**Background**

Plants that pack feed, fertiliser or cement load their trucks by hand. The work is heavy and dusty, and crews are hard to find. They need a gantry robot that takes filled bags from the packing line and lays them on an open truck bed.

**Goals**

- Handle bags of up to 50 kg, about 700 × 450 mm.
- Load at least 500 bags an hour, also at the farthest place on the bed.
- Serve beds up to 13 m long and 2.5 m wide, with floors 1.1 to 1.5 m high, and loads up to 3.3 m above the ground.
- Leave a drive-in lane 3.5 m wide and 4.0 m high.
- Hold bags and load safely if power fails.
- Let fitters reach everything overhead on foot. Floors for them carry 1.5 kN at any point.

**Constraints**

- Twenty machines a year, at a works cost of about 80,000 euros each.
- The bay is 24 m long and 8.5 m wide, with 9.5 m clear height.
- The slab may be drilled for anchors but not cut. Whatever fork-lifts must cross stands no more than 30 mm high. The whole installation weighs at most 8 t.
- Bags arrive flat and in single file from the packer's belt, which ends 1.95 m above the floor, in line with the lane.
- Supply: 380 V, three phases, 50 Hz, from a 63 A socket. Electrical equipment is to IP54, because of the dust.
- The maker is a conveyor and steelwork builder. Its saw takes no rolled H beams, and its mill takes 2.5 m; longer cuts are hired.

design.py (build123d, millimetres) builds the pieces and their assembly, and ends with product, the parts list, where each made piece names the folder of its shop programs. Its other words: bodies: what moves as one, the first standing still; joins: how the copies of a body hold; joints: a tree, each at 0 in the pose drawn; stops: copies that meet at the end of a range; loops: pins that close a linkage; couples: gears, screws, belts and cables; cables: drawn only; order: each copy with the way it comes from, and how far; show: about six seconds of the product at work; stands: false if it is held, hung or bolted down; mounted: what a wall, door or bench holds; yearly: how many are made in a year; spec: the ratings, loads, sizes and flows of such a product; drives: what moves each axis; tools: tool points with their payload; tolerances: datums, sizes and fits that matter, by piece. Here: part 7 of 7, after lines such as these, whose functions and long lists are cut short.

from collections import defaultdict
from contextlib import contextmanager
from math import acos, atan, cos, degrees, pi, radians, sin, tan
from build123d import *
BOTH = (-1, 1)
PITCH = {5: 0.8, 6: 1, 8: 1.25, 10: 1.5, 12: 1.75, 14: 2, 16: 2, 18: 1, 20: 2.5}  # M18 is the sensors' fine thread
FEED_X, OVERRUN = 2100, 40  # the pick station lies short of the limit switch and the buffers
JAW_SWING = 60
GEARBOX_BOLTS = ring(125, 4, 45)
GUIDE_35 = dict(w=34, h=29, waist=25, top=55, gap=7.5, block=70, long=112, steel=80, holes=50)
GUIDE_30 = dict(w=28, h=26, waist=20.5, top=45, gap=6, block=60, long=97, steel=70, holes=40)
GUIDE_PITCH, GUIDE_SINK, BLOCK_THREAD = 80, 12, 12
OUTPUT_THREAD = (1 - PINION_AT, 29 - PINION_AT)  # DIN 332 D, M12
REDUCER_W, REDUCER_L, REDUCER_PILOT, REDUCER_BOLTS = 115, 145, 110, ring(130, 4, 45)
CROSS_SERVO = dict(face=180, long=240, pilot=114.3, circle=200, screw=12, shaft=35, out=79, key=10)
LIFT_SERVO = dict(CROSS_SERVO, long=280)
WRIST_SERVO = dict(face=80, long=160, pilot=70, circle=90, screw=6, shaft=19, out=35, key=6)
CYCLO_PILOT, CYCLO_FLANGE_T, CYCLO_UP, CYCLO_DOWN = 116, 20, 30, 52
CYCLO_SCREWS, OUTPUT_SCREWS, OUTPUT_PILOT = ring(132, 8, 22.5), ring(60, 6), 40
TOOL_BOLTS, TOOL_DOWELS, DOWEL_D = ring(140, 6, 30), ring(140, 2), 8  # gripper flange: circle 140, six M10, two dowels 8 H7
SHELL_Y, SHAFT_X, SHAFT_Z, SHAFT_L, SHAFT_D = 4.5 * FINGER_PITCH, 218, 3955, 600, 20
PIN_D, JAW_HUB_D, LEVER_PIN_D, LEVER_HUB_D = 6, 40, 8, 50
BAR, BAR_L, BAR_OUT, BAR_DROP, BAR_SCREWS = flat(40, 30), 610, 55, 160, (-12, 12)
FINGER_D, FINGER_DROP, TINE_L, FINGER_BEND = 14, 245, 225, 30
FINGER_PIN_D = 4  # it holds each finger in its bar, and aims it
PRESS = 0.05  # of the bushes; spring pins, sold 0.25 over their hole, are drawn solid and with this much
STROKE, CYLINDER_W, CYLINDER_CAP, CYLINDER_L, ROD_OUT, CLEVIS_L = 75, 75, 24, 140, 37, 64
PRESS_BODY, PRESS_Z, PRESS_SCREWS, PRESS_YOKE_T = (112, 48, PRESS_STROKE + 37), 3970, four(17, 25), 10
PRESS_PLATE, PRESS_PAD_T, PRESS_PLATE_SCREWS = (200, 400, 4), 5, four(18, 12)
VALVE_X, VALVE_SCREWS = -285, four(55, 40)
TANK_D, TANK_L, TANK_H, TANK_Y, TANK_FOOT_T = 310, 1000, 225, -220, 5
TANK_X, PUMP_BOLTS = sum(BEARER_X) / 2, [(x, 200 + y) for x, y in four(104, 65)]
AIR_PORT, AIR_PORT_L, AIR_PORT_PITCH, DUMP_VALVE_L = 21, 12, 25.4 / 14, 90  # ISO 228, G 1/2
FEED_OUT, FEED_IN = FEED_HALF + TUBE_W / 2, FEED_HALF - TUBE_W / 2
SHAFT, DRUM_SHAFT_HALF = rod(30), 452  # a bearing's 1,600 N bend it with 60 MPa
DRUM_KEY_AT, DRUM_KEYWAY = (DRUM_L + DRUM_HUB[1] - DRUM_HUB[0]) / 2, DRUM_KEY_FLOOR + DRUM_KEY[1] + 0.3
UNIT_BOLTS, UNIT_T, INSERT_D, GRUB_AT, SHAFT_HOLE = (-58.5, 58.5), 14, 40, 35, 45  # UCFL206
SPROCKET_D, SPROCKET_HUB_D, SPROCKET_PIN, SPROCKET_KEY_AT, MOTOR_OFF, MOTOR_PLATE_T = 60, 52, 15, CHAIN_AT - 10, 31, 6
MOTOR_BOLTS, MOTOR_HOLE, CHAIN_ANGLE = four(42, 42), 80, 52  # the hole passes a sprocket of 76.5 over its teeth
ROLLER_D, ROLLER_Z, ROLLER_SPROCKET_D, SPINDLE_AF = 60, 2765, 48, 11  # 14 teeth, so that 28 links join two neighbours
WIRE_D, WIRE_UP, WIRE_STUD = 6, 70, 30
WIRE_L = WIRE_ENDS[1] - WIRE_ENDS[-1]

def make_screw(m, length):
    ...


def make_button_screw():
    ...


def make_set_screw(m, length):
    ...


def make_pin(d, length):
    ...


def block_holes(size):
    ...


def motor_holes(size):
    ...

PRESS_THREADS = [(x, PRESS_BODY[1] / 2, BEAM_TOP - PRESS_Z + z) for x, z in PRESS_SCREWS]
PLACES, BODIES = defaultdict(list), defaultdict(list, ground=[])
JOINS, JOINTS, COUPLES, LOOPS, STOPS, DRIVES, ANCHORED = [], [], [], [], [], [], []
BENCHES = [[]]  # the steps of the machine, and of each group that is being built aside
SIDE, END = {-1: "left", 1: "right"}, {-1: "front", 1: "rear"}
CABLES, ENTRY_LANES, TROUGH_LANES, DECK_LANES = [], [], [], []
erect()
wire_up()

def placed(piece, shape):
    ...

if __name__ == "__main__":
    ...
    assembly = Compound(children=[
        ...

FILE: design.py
        *placed("Screw M5x8", make_screw(5, 8)),  # Screw M5x8
        *placed("Screw M5x10", make_screw(5, 10)),  # Screw M5x10
        *placed("Screw M6x25", make_screw(6, 25)),  # Screw M6x25
        *placed("Screw M6x30", make_screw(6, 30)),  # Screw M6x30
        *placed("Screw M6x35", make_screw(6, 35)),  # Screw M6x35
        *placed("Screw M6x40", make_screw(6, 40)),  # Screw M6x40
        *placed("Screw M8x25", make_screw(8, 25)),  # Screw M8x25
        *placed("Screw M8x30", make_screw(8, 30)),  # Screw M8x30
        *placed("Screw M8x55", make_screw(8, 55)),  # Screw M8x55
        *placed("Screw M12x110", make_screw(12, 110)),  # Screw M12x110
        *placed("Button screw", make_button_screw()),  # Button screw
        *placed("Set screw", make_set_screw(8, 10)),  # Set screw
        *placed("Grub screw", make_set_screw(6, 5)),  # Grub screw
        *placed("Cross pin", make_pin(PIN_D + PRESS, JAW_HUB_D)),  # Cross pin
        *placed("Finger pin", make_pin(FINGER_PIN_D + PRESS, BAR["w"])),  # Finger pin
        *placed("Lever pin", make_pin(LEVER_PIN_D + PRESS, LEVER_HUB_D)),  # Lever pin
        *placed("Dowel", make_pin(DOWEL_D, 24)),  # Dowel
    ])

STEEL, SHEET, C45, ALLOY = "mild steel S235", "steel DC01", "steel C45", "alloy steel 42CrMo4"
ALU, STAINLESS = "aluminium 6061-T6", "stainless steel 304"
ORANGE, YELLOW, WHITE, GREY, BLACK = "#dd4f1c paint", "#eeb211 paint", "#dcdcd8 paint", "#cfcdc2 paint", "black paint"
SLATE, DARK = "#8f9799 paint", "#3c3c3c paint"
BRIGHT, ZINC, PALE, GREEN, DEVICE = "bright steel", "zinc steel", "anodised aluminium", "#5d8064 plastic", "dark grey plastic"
WHEEL_BEARING = "sealed spherical roller bearing 22212-2RS, 60 x 110 x 34"
TRAVEL_DRIVE = "bevel gear motor 380 V 1.1 kW, 38:1, 260 N m, hollow shaft 40, with brake and encoder, IP55"
CROSS_GUIDE = "profile rail and carriage 35, standard, 4800 long, 49.5 kN"
LIFT_GUIDE = "profile rail and carriage 30, standard, 3600 long, 38.7 kN"
CROSS_MOTOR = "servo motor 380 V 4.5 kW, 17 N m, 2500 rpm, rotor 0.0065 kg m2, with brake and absolute encoder, IP65"
LIFT_MOTOR = "servo motor 380 V 4.4 kW, 28.4 N m at 1500 rpm, up to 3000 rpm, with 50 N m brake and absolute encoder, IP65"
WRIST_MOTOR = "servo motor 380 V 750 W, 2.39 N m, 3000 rpm, with brake and absolute encoder, IP65"
CROSS_GEARS = "planetary reducer, frame 115, 5:1, 330 N m, keyed shaft 32"
LIFT_GEARS = "planetary reducer, frame 115, 10:1, 230 N m, keyed shaft 32"
WRIST_GEARS = "sealed cycloidal reducer 20E, 81:1, 167 N m, with main bearings and motor flange"
JAW_AIR = "compact air cylinder 63 x 75 with front trunnion, flow controls with pilot checks and two reed switches, 1870 N at 6 bar"
PRESS_AIR = "guided air cylinder 32 x 150, 480 N at 6 bar"
AIR_SUPPLY = "belt-driven air compressor 380 V 2.2 kW, 8 bar, 70 l, with filter-regulator, overload and pressure switch, IP54"
BELT_DRIVE = "hypoid gear motor 380 V 0.75 kW, 10:1, 45 N m, IP55"
DRUM_BEARING = "oval flanged ball bearing unit UCFL206, shaft 30, bolts 117 apart, 19.5 kN"
LONG_BELT_DRIVE = "bevel gear motor 380 V 2.2 kW, 10:1, 135 N m, hollow shaft 30, IP55"
BELT_ROLLER = "conveyor roller 40 x 700 on ball bearings, spindle tapped M8"
BEND_ROLLER = "heavy conveyor roller 60 x 700 on ball bearings, 4 kN, spindle tapped M8"
NOSE_ROLLER = "thick-walled nose roller 25 x 700 on needle bearings, spindle tapped M8"
ROLLER = "rubber-lagged conveyor roller 60 x 910 on ball bearings, with double sprocket 08B of 14 teeth and hexagon spindle"
CASTOR = "weld-on fixed castor, steel wheel 50, 250 kg"
GATE = "self-closing safety gate 500 x 580 with weld-on spring hinge"
HINGE = "drop-profile weld-on hinge 60 with pin 7 and welding rib, 30 kg a pair"
LOCK = "quarter-turn cam lock with keyed L-handle and fixing clip, IP65"
FESTOON = "festoon set: wire rope 6, 16.3 m, with two swaged studs M12, turnbuckle and eight cable trolleys"


def made(folder, material, finish):
    return {"folder": folder, "material": material, "finish": finish}


def bought(name, finish, material, grams, screwed=None):
    return {"bought": name, "finish": finish, "material": material, "grams": grams, **({"threads": screwed} if screwed else {})}


def threads(male, m, spots, z0, z1, pitch):
    return [{"male": male, "d": m, "pitch": pitch, "from": [*spot, z0], "to": [*spot, z1]} for spot in spots]


def tapped(m, spots, z0, z1):
    return threads(False, m, spots, z0, z1, PITCH[m])


def tapped_ends(half):
    return [thread for side in BOTH for thread in tapped(8, [(0, 0)], side * half, side * (half - 20))]


def stud(m, length):
    return threads(True, m, [(0, 0)], 0, -length, PITCH[m])


PICK_HEIGHT = ROLLER_Z + 16 - (SHAFT_Z - FINGER_DROP)  # the tines close just under the rollers' tops
JAWS = [f"{end} {side} jaw" for end in END.values() for side in SIDE.values()]
HOLD_DOWNS = [f"{end} hold-down" for end in END.values()]

product = {
    "name": "Gantry bag truck-loading robot",
    "yearly": 20,
    "pieces": {
        "Stop base": made("stop_base", STEEL, ORANGE),
        "Stop post": made("stop_post", STEEL, ORANGE),
        "Tube cap": made("tube_cap", STEEL, ORANGE),
        "Rail": made("rail", "structural steel S355", "steel"),
        "Rail sole": made("rail_sole", STEEL, "steel"),
        "Guide wheel": made("guide_wheel", ALLOY, ORANGE),
        "Wide wheel": made("wide_wheel", ALLOY, ORANGE),
        "Idler axle": made("idler_axle", ALLOY, BRIGHT),
        "Drive axle": made("drive_axle", ALLOY, BRIGHT),
        "Axle ring": made("axle_ring", C45, BRIGHT),
        "Bearing cartridge": made("bearing_cartridge", C45, ORANGE),
        "Wheel cheek": made("wheel_cheek", STEEL, ORANGE),
        "Nose plate": made("nose_plate", STEEL, ORANGE),
        "Back plate": made("back_plate", STEEL, ORANGE),
        "Sill flange": made("sill_flange", STEEL, ORANGE),
        "Sill": made("sill", STEEL, ORANGE),
        "Box top": made("box_top", STEEL, ORANGE),
        "Torque pin": made("torque_pin", STEEL, ORANGE),
        "Torque arm": made("torque_arm", STEEL, ORANGE),
        "Axle washer": made("axle_washer", STEEL, ZINC),
        "Leg": made("leg", STEEL, ORANGE),
        "Foot plate": made("foot_plate", STEEL, ORANGE),
        "Side gusset": made("side_gusset", STEEL, ORANGE),
        "Toe gusset": made("toe_gusset", STEEL, ORANGE),
        "Heel gusset": made("heel_gusset", STEEL, ORANGE),
        "Leg flange": made("leg_flange", STEEL, ORANGE),
        "Head flange": made("head_flange", STEEL, ORANGE),
        "Head beam": made("head_beam", STEEL, ORANGE),
        "Saddle": made("saddle", STEEL, ORANGE),
        "Saddle gusset": made("saddle_gusset", STEEL, ORANGE),
        "Tie plate": made("tie_plate", STEEL, ORANGE),
        "Tie pad": made("tie_pad", STEEL, ORANGE),
        "Station plate": made("station_plate", STEEL, ORANGE),
        "Strut": made("strut", STEEL, ORANGE),
        "Strut foot": made("strut_foot", STEEL, ORANGE),
        "Strut plate": made("strut_plate", STEEL, ORANGE),
        "Stiffener": made("stiffener", STEEL, ORANGE),
        "End beam": made("end_beam", STEEL, ORANGE),
        "Deck bearer": made("deck_bearer", STEEL, ORANGE),
        "Edge bar": made("edge_bar", STEEL, ORANGE),
        "Edge bearer": made("edge_bearer", STEEL, ORANGE),
        "Landing bar": made("landing_bar", STEEL, ORANGE),
        "Cross rail pad": made("cross_rail_pad", STEEL, ORANGE),
        "Cross rack pad": made("cross_rack_pad", STEEL, ORANGE),
        "Cross stop": made("cross_stop", STEEL, ORANGE),
        "Stop gusset": made("stop_gusset", STEEL, ORANGE),
        "Striker": made("striker", STEEL, ORANGE),
        "Switch flag": made("switch_flag", STEEL, ORANGE),
        "Cross flag": made("cross_flag", STEEL, ORANGE),
        "Lift flag": made("lift_flag", STEEL, ORANGE),
        "Front arm": made("front_arm", STEEL, ORANGE),
        "Rear arm": made("rear_arm", STEEL, ORANGE),
        "Knee brace": made("knee_brace", STEEL, ORANGE),
        "Knee foot": made("knee_foot", STEEL, ORANGE),
        "Arm foot": made("arm_foot", STEEL, ORANGE),
        "Edge tube": made("edge_tube", STEEL, ORANGE),
        "Ladder stay": made("ladder_stay", STEEL, ORANGE),
        "Landing": made("landing", STEEL, ORANGE),
        "Step lug": made("step_lug", STEEL, ORANGE),
        "Leg step": made("leg_step", STEEL, ORANGE),
        "Upright stay": made("upright_stay", STEEL, ORANGE),
        "Front deck": made("front_deck", STEEL, ORANGE),
        "Rear deck": made("rear_deck", STEEL, ORANGE),
        "End deck": made("end_deck", STEEL, ORANGE),
        "Service deck": made("service_deck", STEEL, ORANGE),
        "Skirt side": made("skirt_side", STEEL, ORANGE),
        "Stay lug": made("stay_lug", STEEL, ORANGE),
        "Cable trough": made("cable_trough", STEEL, ORANGE),
        "Chain anchor": made("chain_anchor", STEEL, ORANGE),
        "Post cap": made("post_cap", STEEL, YELLOW),
        "Arm cap": made("arm_cap", STEEL, YELLOW),
        "Festoon arm": made("festoon_arm", STEEL, YELLOW),
        "Edge cap": made("edge_cap", STEEL, ORANGE),
        "Stile cap": made("stile_cap", STEEL, ORANGE),
        "Frame cap": made("frame_cap", STEEL, WHITE),
        "Post foot": made("post_foot", STEEL, YELLOW),
        "Post": made("post", STEEL, YELLOW),
        "Corner post": made("corner_post", STEEL, YELLOW),
        "Front top rail": made("front_top_rail", STEEL, YELLOW),
        "Front knee rail": made("front_knee_rail", STEEL, YELLOW),
        "Rear top rail": made("rear_top_rail", STEEL, YELLOW),
        "Rear knee rail": made("rear_knee_rail", STEEL, YELLOW),
        "Short top rail": made("short_top_rail", STEEL, YELLOW),
        "Short knee rail": made("short_knee_rail", STEEL, YELLOW),
        "Landing rail": made("landing_rail", STEEL, YELLOW),
        "Side top rail": made("side_top_rail", STEEL, YELLOW),
        "Side knee rail": made("side_knee_rail", STEEL, YELLOW),
        "Front toe board": made("front_toe_board", STEEL, YELLOW),
        "Rear toe board": made("rear_toe_board", STEEL, YELLOW),
        "Short toe board": made("short_toe_board", STEEL, YELLOW),
        "Side toe board": made("side_toe_board", STEEL, YELLOW),
        "Ladder stile": made("ladder_stile", STEEL, ORANGE),
        "Ladder rung": made("ladder_rung", STEEL, ORANGE),
        "Cage bar": made("cage_bar", STEEL, YELLOW),
        "Trolley plate": made("trolley_plate", STEEL, ORANGE),
        "Guide plate": made("guide_plate", STEEL, ORANGE),
        "Skirt back": made("skirt_back", STEEL, ORANGE),
        "Skirt flange": made("skirt_flange", STEEL, ORANGE),
        "Buffer shelf": made("buffer_shelf", STEEL, ORANGE),
        "Buffer seat": made("buffer_seat", STEEL, ORANGE),
        "Cable upright": made("cable_upright", STEEL, ORANGE),
        "Carrier arm": made("carrier_arm", STEEL, ORANGE),
        "Pinion": made("pinion", ALLOY, "blackened steel"),
        "Mast": made("mast", STEEL, ORANGE),
        "Mast face": made("mast_face", STEEL, ORANGE),
        "Mast foot": made("mast_foot", STEEL, ORANGE),
        "Mast cap": made("mast_cap", STEEL, ORANGE),
        "Lift rail pad": made("lift_rail_pad", STEEL, ORANGE),
        "Lift rack pad": made("lift_rack_pad", STEEL, ORANGE),
        "Rack stop": made("rack_stop", STEEL, ORANGE),
        "Mast stop pad": made("mast_stop_pad", STEEL, ORANGE),
        "Mast stop": made("mast_stop", STEEL, ORANGE),
        "Wrist flange": made("wrist_flange", ALU, ORANGE),
        "Gripper plate": made("gripper_plate", ALU, ORANGE),
        "Gripper beam": made("gripper_beam", ALU, PALE),
        "End bar": made("end_bar", "aluminium 6063-T6", PALE),
        "Top bar": made("top_bar", ALU, PALE),
        "Pillow block": made("pillow_block", ALU, PALE),
        "Cylinder yoke": made("cylinder_yoke", ALU, PALE),
        "Jaw shaft": made("jaw_shaft", C45, BRIGHT),
        "Jaw arm": made("jaw_arm", ALU, PALE),
        "Jaw lever": made("jaw_lever", C45, ZINC),
        "Finger bar": made("finger_bar", ALU, PALE),
        "Finger": made("finger", STAINLESS, "stainless steel"),
        "Side plate": made("side_plate", ALU, PALE),
        "Press plate": made("press_plate", ALU, PALE),
        "Press pad": made("press_pad", "rubber NR", "black rubber"),
        "Cabinet shell": made("cabinet_shell", SHEET, GREY),
        "Cabinet floor": made("cabinet_floor", SHEET, GREY),
        "Cabinet roof": made("cabinet_roof", SHEET, GREY),
        "Cabinet apron": made("cabinet_apron", SHEET, GREY),
        "Cabinet lintel": made("cabinet_lintel", STEEL, GREY),
        "Cabinet jamb": made("cabinet_jamb", STEEL, GREY),
        "Mullion": made("mullion", STEEL, GREY),
        "Mullion lug": made("mullion_lug", STEEL, GREY),
        "Cabinet door": made("cabinet_door", SHEET, GREY),
        "Spacer block": made("spacer_block", STEEL, WHITE),
        "Mounting panel": made("mounting_panel", STEEL, ZINC),
        "Festoon column": made("festoon_column", STEEL, SLATE),
        "Column cap": made("column_cap", STEEL, SLATE),
        "Wire lug": made("wire_lug", STEEL, SLATE),
        "Column base": made("stop_base", STEEL, SLATE),
        "Column gusset": made("side_gusset", STEEL, SLATE),
        "Sole plate": made("sole_plate", STEEL, WHITE),
        "Slider bed": made("slider_bed", STEEL, WHITE),
        "Tail bed": made("tail_bed", STEEL, WHITE),
        "Incline bed": made("incline_bed", STEEL, WHITE),
        "Motor bracket": made("motor_bracket", STEEL, WHITE),
        "Bracket foot": made("bracket_foot", STEEL, WHITE),
        "Bracket gusset": made("bracket_gusset", STEEL, WHITE),
        "Pick motor plate": made("pick_motor_plate", STEEL, WHITE),
        "Trestle post": made("trestle_post", STEEL, WHITE),
        "Post head": made("post_head", STEEL, WHITE),
        "Cross tube": made("cross_tube", STEEL, WHITE),
        "Car sill": made("car_sill", STEEL, WHITE),
        "High post": made("high_post", STEEL, WHITE),
        "Car brace": made("car_brace", STEEL, WHITE),
        "Base wedge": made("base_wedge", STEEL, WHITE),
        "Bolster": made("bolster", STEEL, WHITE),
        "Bolster cap": made("bolster_cap", STEEL, WHITE),
        "Coupling lug": made("coupling_lug", STEEL, WHITE),
        "Pick post": made("pick_post", STEEL, WHITE),
        "Pick rail": made("pick_rail", STEEL, WHITE),
        "Pick beam": made("pick_beam", STEEL, WHITE),
        "Tow link": made("tow_link", STEEL, WHITE),
        "Tow pin": made("tow_pin", STEEL, ORANGE),
        "Comb spacer": made("comb_spacer", STEEL, WHITE),
        "Take up plate": made("take_up_plate", STEEL, WHITE),
        "Tail plate": made("tail_plate", STEEL, WHITE),
        "Jack block": made("jack_block", STEEL, WHITE),
        "Trestle brace": made("trestle_brace", STEEL, WHITE),
        "Brace lug": made("brace_lug", STEEL, WHITE),
        "Side beam": made("side_beam", STEEL, WHITE),
        "Hanger beam": made("hanger_beam", STEEL, WHITE),
        "Hanger": made("hanger", STEEL, WHITE),
        "Hanger head": made("hanger_head", STEEL, WHITE),
        "Hanger foot": made("hanger_foot", STEEL, WHITE),
        "Hanger bar": made("hanger_bar", STEEL, WHITE),
        "Tension slide": made("tension_slide", STEEL, WHITE),
        "Fish plate": made("fish_plate", STEEL, WHITE),
        "Tail beam": made("tail_beam", STEEL, WHITE),
        "Drum beam": made("drum_beam", STEEL, WHITE),
        "Side rail": made("side_rail", STEEL, WHITE),
        "Drum cheek": made("drum_cheek", STEEL, DARK),
        "Head cheek": made("head_cheek", STEEL, DARK),
        "Prop": made("prop", STEEL, WHITE),
        "Prop foot": made("prop_foot", STEEL, WHITE),
        "Prop pad": made("prop_pad", STEEL, WHITE),
        "Nose cheek": made("nose_cheek", STEEL, WHITE),
        "Nose leg": made("nose_leg", STEEL, WHITE),
        "Nose foot": made("nose_foot", STEEL, WHITE),
        "Roller spacer": made("roller_spacer", STEEL, WHITE),
        "Drum tube": made("drum_tube", STEEL, BLACK),
        "Drum hub": made("drum_hub", STEEL, BLACK),
        "Idler shaft": made("idler_shaft", C45, BRIGHT),
        "Drum shaft": made("drum_shaft", C45, BRIGHT),
        "Head shaft": made("head_shaft", C45, BRIGHT),
        "Guide post": made("guide_post", STEEL, ORANGE),
        "Guide arm": made("guide_arm", STEEL, ORANGE),
        "Guide rib": made("guide_rib", STEEL, ORANGE),
        "Long bag guide": made("long_bag_guide", STEEL, ORANGE),
        "Short bag guide": made("short_bag_guide", STEEL, ORANGE),
        "Guide flare": made("guide_flare", STEEL, ORANGE),
        "Sensor post": made("sensor_post", STEEL, WHITE),
        "Sensor lug": made("sensor_lug", STEEL, WHITE),
        "Roller comb": made("roller_comb", STEEL, BLACK),
        "Trolley rib": made("trolley_rib", STEEL, ORANGE),
        "Girder": bought("hot-rolled H beam HM 294 x 200 x 8 x 12, GB/T 11263, cut to 6720 and drilled by the stockist", ORANGE, STEEL, 374000),
        "Tie": bought("hot-rolled H beam HW 200 x 200 x 8 x 12, GB/T 11263, mitred and drilled by the stockist", ORANGE, STEEL, 102000),
        "Wheel bearing inner": bought(WHEEL_BEARING, BRIGHT, "bearing steel", 400),
        "Wheel bearing outer": bought(WHEEL_BEARING, BRIGHT, "bearing steel", 750),
        "Shaft seal": bought("shaft seal DIN 3760 50 x 72 x 8", "black rubber", "rubber NBR", 35),
        "Sealing cap": bought("sealing end cap 72 x 9", "black rubber", "rubber NBR", 45),
        "Wheel key": bought("parallel key DIN6885 A 18 x 11 x 80, steel C45", BRIGHT, "steel", 118),
        "Drive key": bought("parallel key DIN6885 A 12 x 8 x 80, steel C45", BRIGHT, "steel", 58),
        "Travel gearmotor": bought(TRAVEL_DRIVE, "#5f7f94 paint", "cast iron", 38000, tapped(10, GEARBOX_BOLTS, 0, 20)),
        "Travel sleeve": bought(TRAVEL_DRIVE, BRIGHT, "steel", 4500),
        "Travel buffer": bought("hydraulic buffer, stroke 50, 680 J, for 2 to 4 t at 0.5 m/s, with rod wiper and rear flange 100 x 100", "blackened steel", "steel", 2300),
        "Cross buffer": bought("cellular crane buffer 100 x 100, 1400 J, stud M12", "black rubber", "polyurethane", 600, stud(12, 18)),
        "Lift buffer": bought("cellular crane buffer 80 x 80, 700 J, stud M12", "black rubber", "polyurethane", 330, stud(12, 18)),
        "Distance sensor": bought("time-of-flight laser distance sensor M18, 24 V, 20 m on a reflector, repeats to 2 mm, IP67", "nickel", "brass", 60, stud(18, 45)),
        "Reflector": bought("self-adhesive reflector foil 100 x 70", "white plastic", "acrylic", 8),
        "Rating plate": bought("self-adhesive rating plate 110 x 80", PALE, "aluminium", 24),
        "Cross chain end": bought("end bracket of a nylon cable chain 132 x 44, radius 125, sold as a set with 2.6 m of links", "black plastic", "PA6-GF30", 40),
        "Lift chain end": bought("end bracket of a nylon cable chain 88 x 44, radius 125, sold as a set with 2.2 m of links", "black plastic", "PA6-GF30", 32),
        "Cross switch": bought("inductive switch M18, 24 V PNP, 8 mm, IP67", "nickel", "brass", 60, stud(18, 46)),
        "Lift switch": bought("inductive switch M18, 24 V PNP, 5 mm, IP67", "nickel", "brass", 60, stud(18, 16)),
        "Bag sensor": bought("diffuse photoelectric sensor M18, 24 V, 600 range, IP67", "nickel", "brass", 60, stud(18, 14)),
        "Cross rail": bought(CROSS_GUIDE, "ground steel", "bearing steel", 30200),
        "Cross block": bought(CROSS_GUIDE, "ground steel", "bearing steel", 1450, tapped(8, block_holes(GUIDE_35), GUIDE_35["top"], GUIDE_35["top"] - BLOCK_THREAD)),
        "Lift rail": bought(LIFT_GUIDE, "ground steel", "bearing steel", 16100),
        "Lift block": bought(LIFT_GUIDE, "ground steel", "bearing steel", 880, tapped(8, block_holes(GUIDE_30), GUIDE_30["top"], GUIDE_30["top"] - BLOCK_THREAD)),
        "Cross rack": bought("hardened rack module 4, 30 x 30, set of five matched lengths", "#6b5d50 steel", "steel C45", 27000),
        "Lift rack": bought("hardened rack module 4, 30 x 30, set of three matched lengths", "#6b5d50 steel", "steel C45", 16200),
        "Cross reducer": bought(CROSS_GEARS, "blackened steel", "steel", 5600, tapped(CROSS_SERVO["screw"], motor_holes(CROSS_SERVO), REDUCER_L, REDUCER_L - 20)),
        "Cross output": bought(CROSS_GEARS, BRIGHT, "steel", 2600, tapped(12, [(0, 0)], *OUTPUT_THREAD)),
        "Cross input": bought(CROSS_GEARS, BRIGHT, "steel", 600),
        "Cross servo": bought(CROSS_MOTOR, BLACK, "aluminium", 15000),
        "Cross rotor": bought(CROSS_MOTOR, BRIGHT, "steel", 6000),
        "Lift reducer": bought(LIFT_GEARS, "blackened steel", "steel", 5600, tapped(LIFT_SERVO["screw"], motor_holes(LIFT_SERVO), REDUCER_L, REDUCER_L - 20)),
        "Lift output": bought(LIFT_GEARS, BRIGHT, "steel", 2600, tapped(12, [(0, 0)], *OUTPUT_THREAD)),
        "Lift input": bought(LIFT_GEARS, BRIGHT, "steel", 600),
        "Lift servo": bought(LIFT_MOTOR, BLACK, "aluminium", 18000),
        "Lift rotor": bought(LIFT_MOTOR, BRIGHT, "steel", 6500),
        "Wrist reducer": bought(WRIST_GEARS, "grey paint", "steel", 3200, tapped(6, motor_holes(WRIST_SERVO), CYCLO_UP, CYCLO_UP - 20)),
        "Wrist output": bought(WRIST_GEARS, BRIGHT, "steel", 2300, tapped(8, OUTPUT_SCREWS, -CYCLO_DOWN, 16 - CYCLO_DOWN)),
        "Wrist input": bought(WRIST_GEARS, BRIGHT, "steel", 130),
        "Wrist servo": bought(WRIST_MOTOR, BLACK, "aluminium", 2500),
        "Wrist rotor": bought(WRIST_MOTOR, BRIGHT, "steel", 900),
        "Jaw bearing inner": {"bought": "BEARING 6004"},
        "Jaw bearing outer": {"bought": "BEARING 6004"},
        "Shim": bought("support ring DIN 988 20 x 28 x 2", BRIGHT, "steel", 5),
        "Trunnion bush": bought("wrapped plain bush 20 x 23 x 15", "bronze", "bronze", 12),
        "Eye bush": bought("wrapped plain bush 16 x 18 x 15", "bronze", "bronze", 6),
        "Jaw cylinder": bought(JAW_AIR, PALE, "aluminium", 1550),
        "Jaw piston": bought(JAW_AIR, "chrome", "chromed steel C45", 520, threads(True, 16, [(0, 0)], ROD_OUT, ROD_OUT + 28, 1.5)),
        "Rod clevis": bought("rod clevis ISO 8140 M16 x 1.5", ZINC, "steel", 330, threads(False, 16, [(0, 0)], 0, CLEVIS_L / 2, 1.5)),
        "Clevis pin": bought("clevis pin 16 x 32 with folding spring clip", ZINC, "steel", 60),
        "Press cylinder": bought(PRESS_AIR, PALE, "aluminium", 2100, [{"male": False, "d": 6, "pitch": PITCH[6], "from": [x, y, z], "to": [x, y - 12, z]} for x, y, z in PRESS_THREADS]),
        "Press ram": bought(PRESS_AIR, "chrome", "steel", 1650, tapped(6, PRESS_PLATE_SCREWS, -PRESS_YOKE_T, 0)),
        "Valve terminal": bought("valve terminal 24 V, six bistable 5/2 valves on a supply of their own, with sensor inputs, IP65", "#3a3230 plastic", "aluminium", 1300, tapped(6, VALVE_SCREWS, 0, 14)),
        "Eye bolt": bought("eye bolt DIN 580 M12", ZINC, "steel", 170, stud(12, 20)),
        "Filter fan": bought("clip-in filter fan 24 V 20 W, IP54", "#b5aea8 plastic", "ABS V0", 1100),
        "Outlet filter": bought("clip-in outlet filter, IP54", "#b5aea8 plastic", "ABS V0", 350),
        "Cable entry": bought("clip-in cable entry frame with grommets and strain relief, IP54", "black plastic", "PA6", 180),
        "Stop button": bought("emergency stop button 22 mm, two break contacts, with clip-on collar, IP65", "red plastic", "PA6", 70),
        "Stop station": bought("emergency stop button in a case 68 x 68, two break contacts, IP65", "yellow plastic", "PC-ABS V0", 190),
        "Isolator": bought("padlockable three-pole main switch 380 V 63 A in a case, IP65", "yellow plastic", "PC-ABS V0", 750),
        "Servo drive": bought("servo drive 380 V 5 kW, 16.5 A, 42 A peak, with safe torque off", DEVICE, "PC-ABS V0", 3400),
        "Wrist drive": bought("servo drive 380 V 1 kW, 3.5 A, 8.5 A peak, with safe torque off", DEVICE, "PC-ABS V0", 1500),
        "Inverter": bought("vector inverter 380 V 1.5 kW, 4 A, with encoder input and brake output", DEVICE, "PC-ABS V0", 1400),
        "Belt inverter": bought("vector inverter 380 V 2.2 kW, 5.5 A, with safe torque off", DEVICE, "PC-ABS V0", 1500),
        "Servo resistor": bought("braking resistor 35 ohm 1.2 kW in a touch-proof case, with thermal switch, IP54", PALE, "aluminium", 4200),
        "Travel resistor": bought("braking resistor 220 ohm 400 W in a touch-proof case, with thermal switch, IP54", PALE, "aluminium", 1300),
        "PLC": bought("motion PLC 24 V with EtherCAT, 32 inputs, 16 outputs, rail clip", DEVICE, "PC-ABS V0", 900),

        "Safety relay": bought("two-channel safety relay 24 V with delayed contacts, rail clip", "yellow plastic", "PC-ABS V0", 300),
        "Power supply": bought("power supply 380 V to 24 V 10 A, rail clip", PALE, "PC-ABS V0", 1000),
        "Contactor": bought("contactor 40 A, coil 24 V, rail clip", DEVICE, "PC-ABS V0", 550),
        "Main breaker": bought("three-pole circuit breaker 40 A, rail clip", "white plastic", "PC-ABS V0", 350),
        "Servo breaker": bought("three-pole circuit breaker 20 A, rail clip", "white plastic", "PC-ABS V0", 350),
        "Branch breaker": bought("three-pole circuit breaker 16 A, rail clip", "white plastic", "PC-ABS V0", 350),
        "Terminal row": bought("terminal blocks with earth terminals, rail clip", "grey plastic", "PC-ABS V0", 700),
        "Supply plug": bought("industrial plug IEC 60309, 380 V 63 A, five poles, IP67", "red plastic", "PA6", 650),
        "Conduit gland": bought("clip-in gland for corrugated conduit 40", "black plastic", "PA6", 45),
        "Desk plug": bought("keyed circular plug M23, 24 V, 19 poles, IP67", "nickel", "brass", 110),
        "Door gasket": bought("self-adhesive EPDM foam gasket 10 x 6", "black rubber", "EPDM foam", 27),
        "Hinge foot": bought(HINGE, GREY, "mild steel S235", 32),
        "Hinge head": bought(HINGE, GREY, "mild steel S235", 19),
        "Lock barrel": bought(LOCK, BLACK, "zinc", 40),
        "Lock handle": bought(LOCK, BLACK, "zinc", 180),
        "Lock cam": bought(LOCK, ZINC, "steel", 24),
        "Air coupler": bought("self-sealing quick coupler for air hose 10", "brass", "brass", 90),
        "DIN rail": bought("top-hat rail EN 60715 35 x 7.5", ZINC, "steel", 270),
        "Compressor": bought(AIR_SUPPLY, "#17589c paint", "steel", 52000, tapped(10, PUMP_BOLTS, TANK_H + TANK_D / 2 + 20, TANK_H + TANK_D / 2)
                             + [{"male": False, "d": AIR_PORT, "pitch": AIR_PORT_PITCH, "from": [0, TANK_L / 2, TANK_H], "to": [0, TANK_L / 2 - AIR_PORT_L, TANK_H]}]),
        "Compressor pump": bought(AIR_SUPPLY, BLACK, "cast iron", 16000),
        "Dump valve": bought("monitored soft-start and dump valve G 1/2, 24 V, IP65", PALE, "aluminium", 650, threads(True, AIR_PORT, [(0, 0)], 0, -AIR_PORT_L, AIR_PORT_PITCH)),
        "Festoon wire": bought(FESTOON, "steel", "steel", 3300, stud(12, WIRE_STUD) + threads(True, 12, [(0, 0)], WIRE_L, WIRE_L + WIRE_STUD, PITCH[12])),
        "Festoon trolley": bought(FESTOON, "black plastic", "PA6-GF30", 120),
        "Bearing unit": bought(DRUM_BEARING, "grey paint", "cast iron", 790),
        "Bearing insert": bought(DRUM_BEARING, BRIGHT, "bearing steel", 140, [{"male": False, "d": 6, "pitch": PITCH[6], "from": [0, INSERT_D / 2, GRUB_AT], "to": [0, SHAFT["d"] / 2, GRUB_AT]}]),
        "Drum lagging": bought("crowned rubber drum lagging 3.5 x 710, cold-bonded", "black rubber", "rubber NR", 780),
        "Drum key": bought("parallel key DIN6885 A 8 x 7 x 28, steel C45", BRIGHT, "steel", 12),
        "Sleeve key": bought("parallel key DIN6885 A 8 x 7 x 80, steel C45", BRIGHT, "steel", 34),
        "Belt gearmotor": bought(LONG_BELT_DRIVE, "#b9b5ac paint", "cast iron", 42000, tapped(10, GEARBOX_BOLTS, 0, 20)),
        "Belt sleeve": bought(LONG_BELT_DRIVE, BRIGHT, "steel", 5200),
        "Belt spindle": bought(BELT_ROLLER, ZINC, "steel", 980, tapped_ends(FEED_IN)),
        "Belt roller": bought(BELT_ROLLER, ZINC, "steel", 1900),
        "Bend spindle": bought(BEND_ROLLER, ZINC, "steel", 980, tapped_ends(FEED_IN)),
        "Bend roller": bought(BEND_ROLLER, ZINC, "steel", 3300),
        "Nose spindle": bought(NOSE_ROLLER, ZINC, "steel", 980, tapped_ends(FEED_IN)),
        "Nose roller": bought(NOSE_ROLLER, ZINC, "steel", 1700),
        "Conveyor gearmotor": bought(BELT_DRIVE, "#b9b5ac paint", "aluminium", 13000, tapped(8, MOTOR_BOLTS, 0, 16)),
        "Gearmotor shaft": bought(BELT_DRIVE, "blackened steel", "steel", 1600),
        "Sprocket": bought("sprocket 08B, 17 teeth, bore 20, cross-drilled", "blackened steel", "steel C45", 300),
        "Drum sprocket": bought("sprocket 08B, 17 teeth, bore 30, with keyway", "blackened steel", "steel C45", 360,
                                [{"male": False, "d": 8, "pitch": PITCH[8], "from": [SPROCKET_HUB_D / 2, 0, -SPROCKET_PIN], "to": [DRUM_KEYWAY, 0, -SPROCKET_PIN]}]),
        "Drum chain": bought("roller chain 08B, 48 links", "blackened steel", "steel", 430),
        "Pick chain": bought("roller chain 08B, 54 links", "blackened steel", "steel", 480),
        "Roller chain": bought("roller chain 08B, 28 links", "blackened steel", "steel", 250),
        "Long belt": bought("rubber conveyor belt 660 x 3 with bare fabric underside for slider beds, spliced in place", GREEN, "rubber-coated fabric", 89000),
        "Incline belt": bought("grip-top rubber conveyor belt 660 x 2 with bare fabric underside, for rollers from 20, spliced in place", GREEN, "rubber-coated fabric", 7900),
        "Roller spindle": bought(ROLLER, ZINC, "steel", 900),
        "Pick roller": bought(ROLLER, "black rubber", "steel", 2200),
        "Castor fork": bought(CASTOR, WHITE, "mild steel S235", 250),
        "Castor wheel": bought(CASTOR, ZINC, "steel", 350),
        "Gate hinge": bought(GATE, YELLOW, "mild steel S235", 850),
        "Gate leaf": bought(GATE, YELLOW, "mild steel S235", 3000),
        "Cage hoop": bought("ladder cage hoop, 750 inside, of rolled flat bar 50 x 6, cut for stiles 450 apart", YELLOW, STEEL, 4460),
        "Bolt M8x20": {"bought": "ISO4017 M8x20"},
        "Bolt M8x30": {"bought": "ISO4017 M8x30"},
        "Bolt M8x35": {"bought": "ISO4017 M8x35"},
        "Bolt M8x65": {"bought": "ISO4017 M8x65"},
        "Bolt M10x20": {"bought": "ISO4017 M10x20"},
        "Bolt M10x25": {"bought": "ISO4017 M10x25"},
        "Bolt M10x30": {"bought": "ISO4017 M10x30"},
        "Bolt M12x25": {"bought": "ISO4017 M12x25"},
        "Bolt M12x30": {"bought": "ISO4017 M12x30"},
        "Bolt M14x30": {"bought": "ISO4017 M14x30"},
        "Bolt M14x35": {"bought": "ISO4017 M14x35"},
        "Bolt M14x40": {"bought": "ISO4017 M14x40"},
        "Bolt M16x30": {"bought": "ISO4017 M16x30", "finish": "blackened steel"},
        "Bolt M16x40": {"bought": "ISO4017 M16x40", "finish": "blackened steel"},
        "Bolt M16x45": {"bought": "ISO4017 M16x45", "finish": "blackened steel"},
        "Bolt M16x55": {"bought": "ISO4017 M16x55", "finish": "blackened steel"},
        "Bolt M20x40": {"bought": "ISO4017 M20x40", "finish": "blackened steel"},
        "Bolt M20x65": {"bought": "ISO4017 M20x65", "finish": "blackened steel"},
        "Nut M6": {"bought": "ISO4032 M6"},
        "Nut M10": {"bought": "ISO4032 M10"},
        "Nut M12": {"bought": "ISO4032 M12"},
        "Nut M14": {"bought": "ISO4032 M14"},
        "Nut M16": {"bought": "ISO4032 M16", "finish": "blackened steel"},
        "Nut M20": {"bought": "ISO4032 M20", "finish": "blackened steel"},
        "Washer M16": {"bought": "ISO7089 M16", "finish": "blackened steel"},
        "Toothed washer": bought("toothed lock washer DIN 6798 A 6.4", ZINC, "spring steel", 0.3),
        "Earth stud": {"bought": "STUD M6x12"},
        "Wall stud": {"bought": "STUD M6x12"},
        "Jack screw": {"bought": "ISO4017 M16x80"},
        "Tail screw": {"bought": "ISO4017 M16x300"},
        "Screw M5x8": {"bought": "ISO4762 M5x8"},
        "Screw M5x10": {"bought": "ISO4762 M5x10"},
        "Screw M6x25": {"bought": "ISO4762 M6x25"},
        "Screw M6x30": {"bought": "ISO4762 M6x30"},
        "Screw M6x35": {"bought": "ISO4762 M6x35"},
        "Screw M6x40": {"bought": "ISO4762 M6x40"},
        "Screw M8x25": {"bought": "ISO4762 M8x25"},
        "Screw M8x30": {"bought": "ISO4762 M8x30"},
        "Screw M8x55": {"bought": "ISO4762 M8x55"},
        "Screw M12x110": {"bought": "ISO4762 M12x110"},
        "Button screw": {"bought": "ISO7380 M6x12"},
        "Set screw": {"bought": "ISO4026 M8x10"},
        "Grub screw": {"bought": "ISO4026 M6x5"},
        "Cross pin": bought("coiled spring pin 6 x 40, heavy duty, ISO 8748", "blackened steel", "spring steel", 7),
        "Finger pin": bought("coiled spring pin 4 x 40, ISO 8750", "blackened steel", "spring steel", 2.6),
        "Lever pin": bought("coiled spring pin 8 x 50, heavy duty, ISO 8748", "blackened steel", "spring steel", 15),
        "Dowel": {"bought": "ISO2338 8x24"},
    },
    "bodies": dict(BODIES),
    # Welds are MAG fillets, stitched on sheet; edge tubes and walkway sheets are butt-welded right through where they meet end to end. M16 and M20 bolts are preloaded; all other screws, the rod clevises and the dowels get thread locker.
    "joins": JOINS,  # dowels, studs and seals are sold oversize for their press, and drawn at their nominal size
    "joints": JOINTS,
    "stops": STOPS,
    "loops": LOOPS,
    "couples": COUPLES,
    "drives": DRIVES,
    "tools": [{"on": "Gripper plate-1", "at": [0, 0, SHAFT_Z - FINGER_DROP + 80], "payload_kg": 100}],  # a bag of 50 kg in each clamshell
    # 380 V three-phase, 40 A, all in 10 mm2: plug, festoon, isolator on the cabinet's wall, terminal row, main breaker, two contactors in series. From there:
    #   two 20 A breakers feed servo drives 1 and 2 (42 A peak) for cross and lift, in 4 mm2; these and the wrist drive (8.5 A) reach their servos by a power and
    #   brake cable (4 mm2) and an encoder cable each, through the cross chain; the wrist's go on through the lift chain and down the mast;
    #   16 A breaker 1 feeds the wrist drive and inverters 1 and 2 (4 A), whose hybrid cables reach the travel motors, brakes and encoders down the front legs;
    #   16 A breaker 2 feeds inverters 3 and 4 for the incline and the pick rollers, and the belt inverter (5.5 A), whose cable goes back through the festoon;
    #   16 A breaker 3 feeds the compressor (5 A), which has its own overload and pressure switch. Behind the 16 A breakers all is 2.5 mm2.
    # Braking at 700 V: the two servo drives share 35 ohm (20 A, 4 mm2); each travel inverter has 220 ohm of its own (3.2 A).
    # Every cable has an earth core; bridge, cabinet, panel and both doors each have an earth wire on a stud of their own.
    # 24 V, 10 A: power supply on breaker 4, ahead of the contactors, to fan, safety relay and PLC. The PLC's bus cable reaches all drives, whose outputs
    #   lift the brakes; its inputs take four distance sensors, four bag sensors and the safety relay's state. The two limit switches and the slow-down switch
    #   of cross and of lift go to their own drive. A bus cable through the mast feeds the valve terminal, which takes the cylinders' reed switches.
    # The stop buttons on the cabinet and on both front legs open the safety relay; so do the resistors' three thermal switches and, by the desk plug, the floor
    #   desk's button and the cell's light curtain. The valves' coils and the dump valve lose their 24 V at once; the drives ramp down, lose their 24 V for
    #   torque and brakes, and both contactors drop out. Chain drives and drums are open, and belong inside that curtain.
    # Air, 6 bar: compressor, dump valve, hose through both chains and the mast, valve terminal, two hoses to each cylinder. A cycle takes 19 litres, 95 a minute
    #   of the compressor's 250. Pilot checks lock the jaws where they are when power or air goes.
    # Cables are cleated to the steelwork every 400 and have edge trim in its holes; neither is drawn
    "cables": CABLES,
    "order": BENCHES[0],
    "show": [
        {"move": {"cross": FEED_X, "long belt": 1080, "incline": 1080, "rollers": 1080}, "seconds": 1.4},
        {"move": {"lift": PICK_HEIGHT}, "seconds": 0.9},
        {"move": {**dict.fromkeys(JAWS, JAW_SWING), **dict.fromkeys(HOLD_DOWNS, 85)}, "seconds": 0.6},
        {"move": {"lift": -300}, "seconds": 0.7},
        {"move": {"cross": 400}, "seconds": 1},
        {"move": {"cross": -600, "travel": -1800, "wrist": 90, "lift": -2300}, "seconds": 2},
        {"move": dict.fromkeys(JAWS + HOLD_DOWNS, 0), "seconds": 0.6},
        {"move": {"cross": 0, "travel": 0, "wrist": 0, "lift": 0}, "seconds": 2},
    ],
    "tolerances": {"together": [["Wrist flange", "Gripper plate"]]},  # their dowel holes are reamed with the two bolted together
    "stands": False,
    "mounted": ANCHORED,  # soles and base plates lie on the floor, and take the builder's anchors, which aren't drawn
    "spec": {"grams": 6960000, "volts": 380, "watts": 17800, "ip": 54},
}
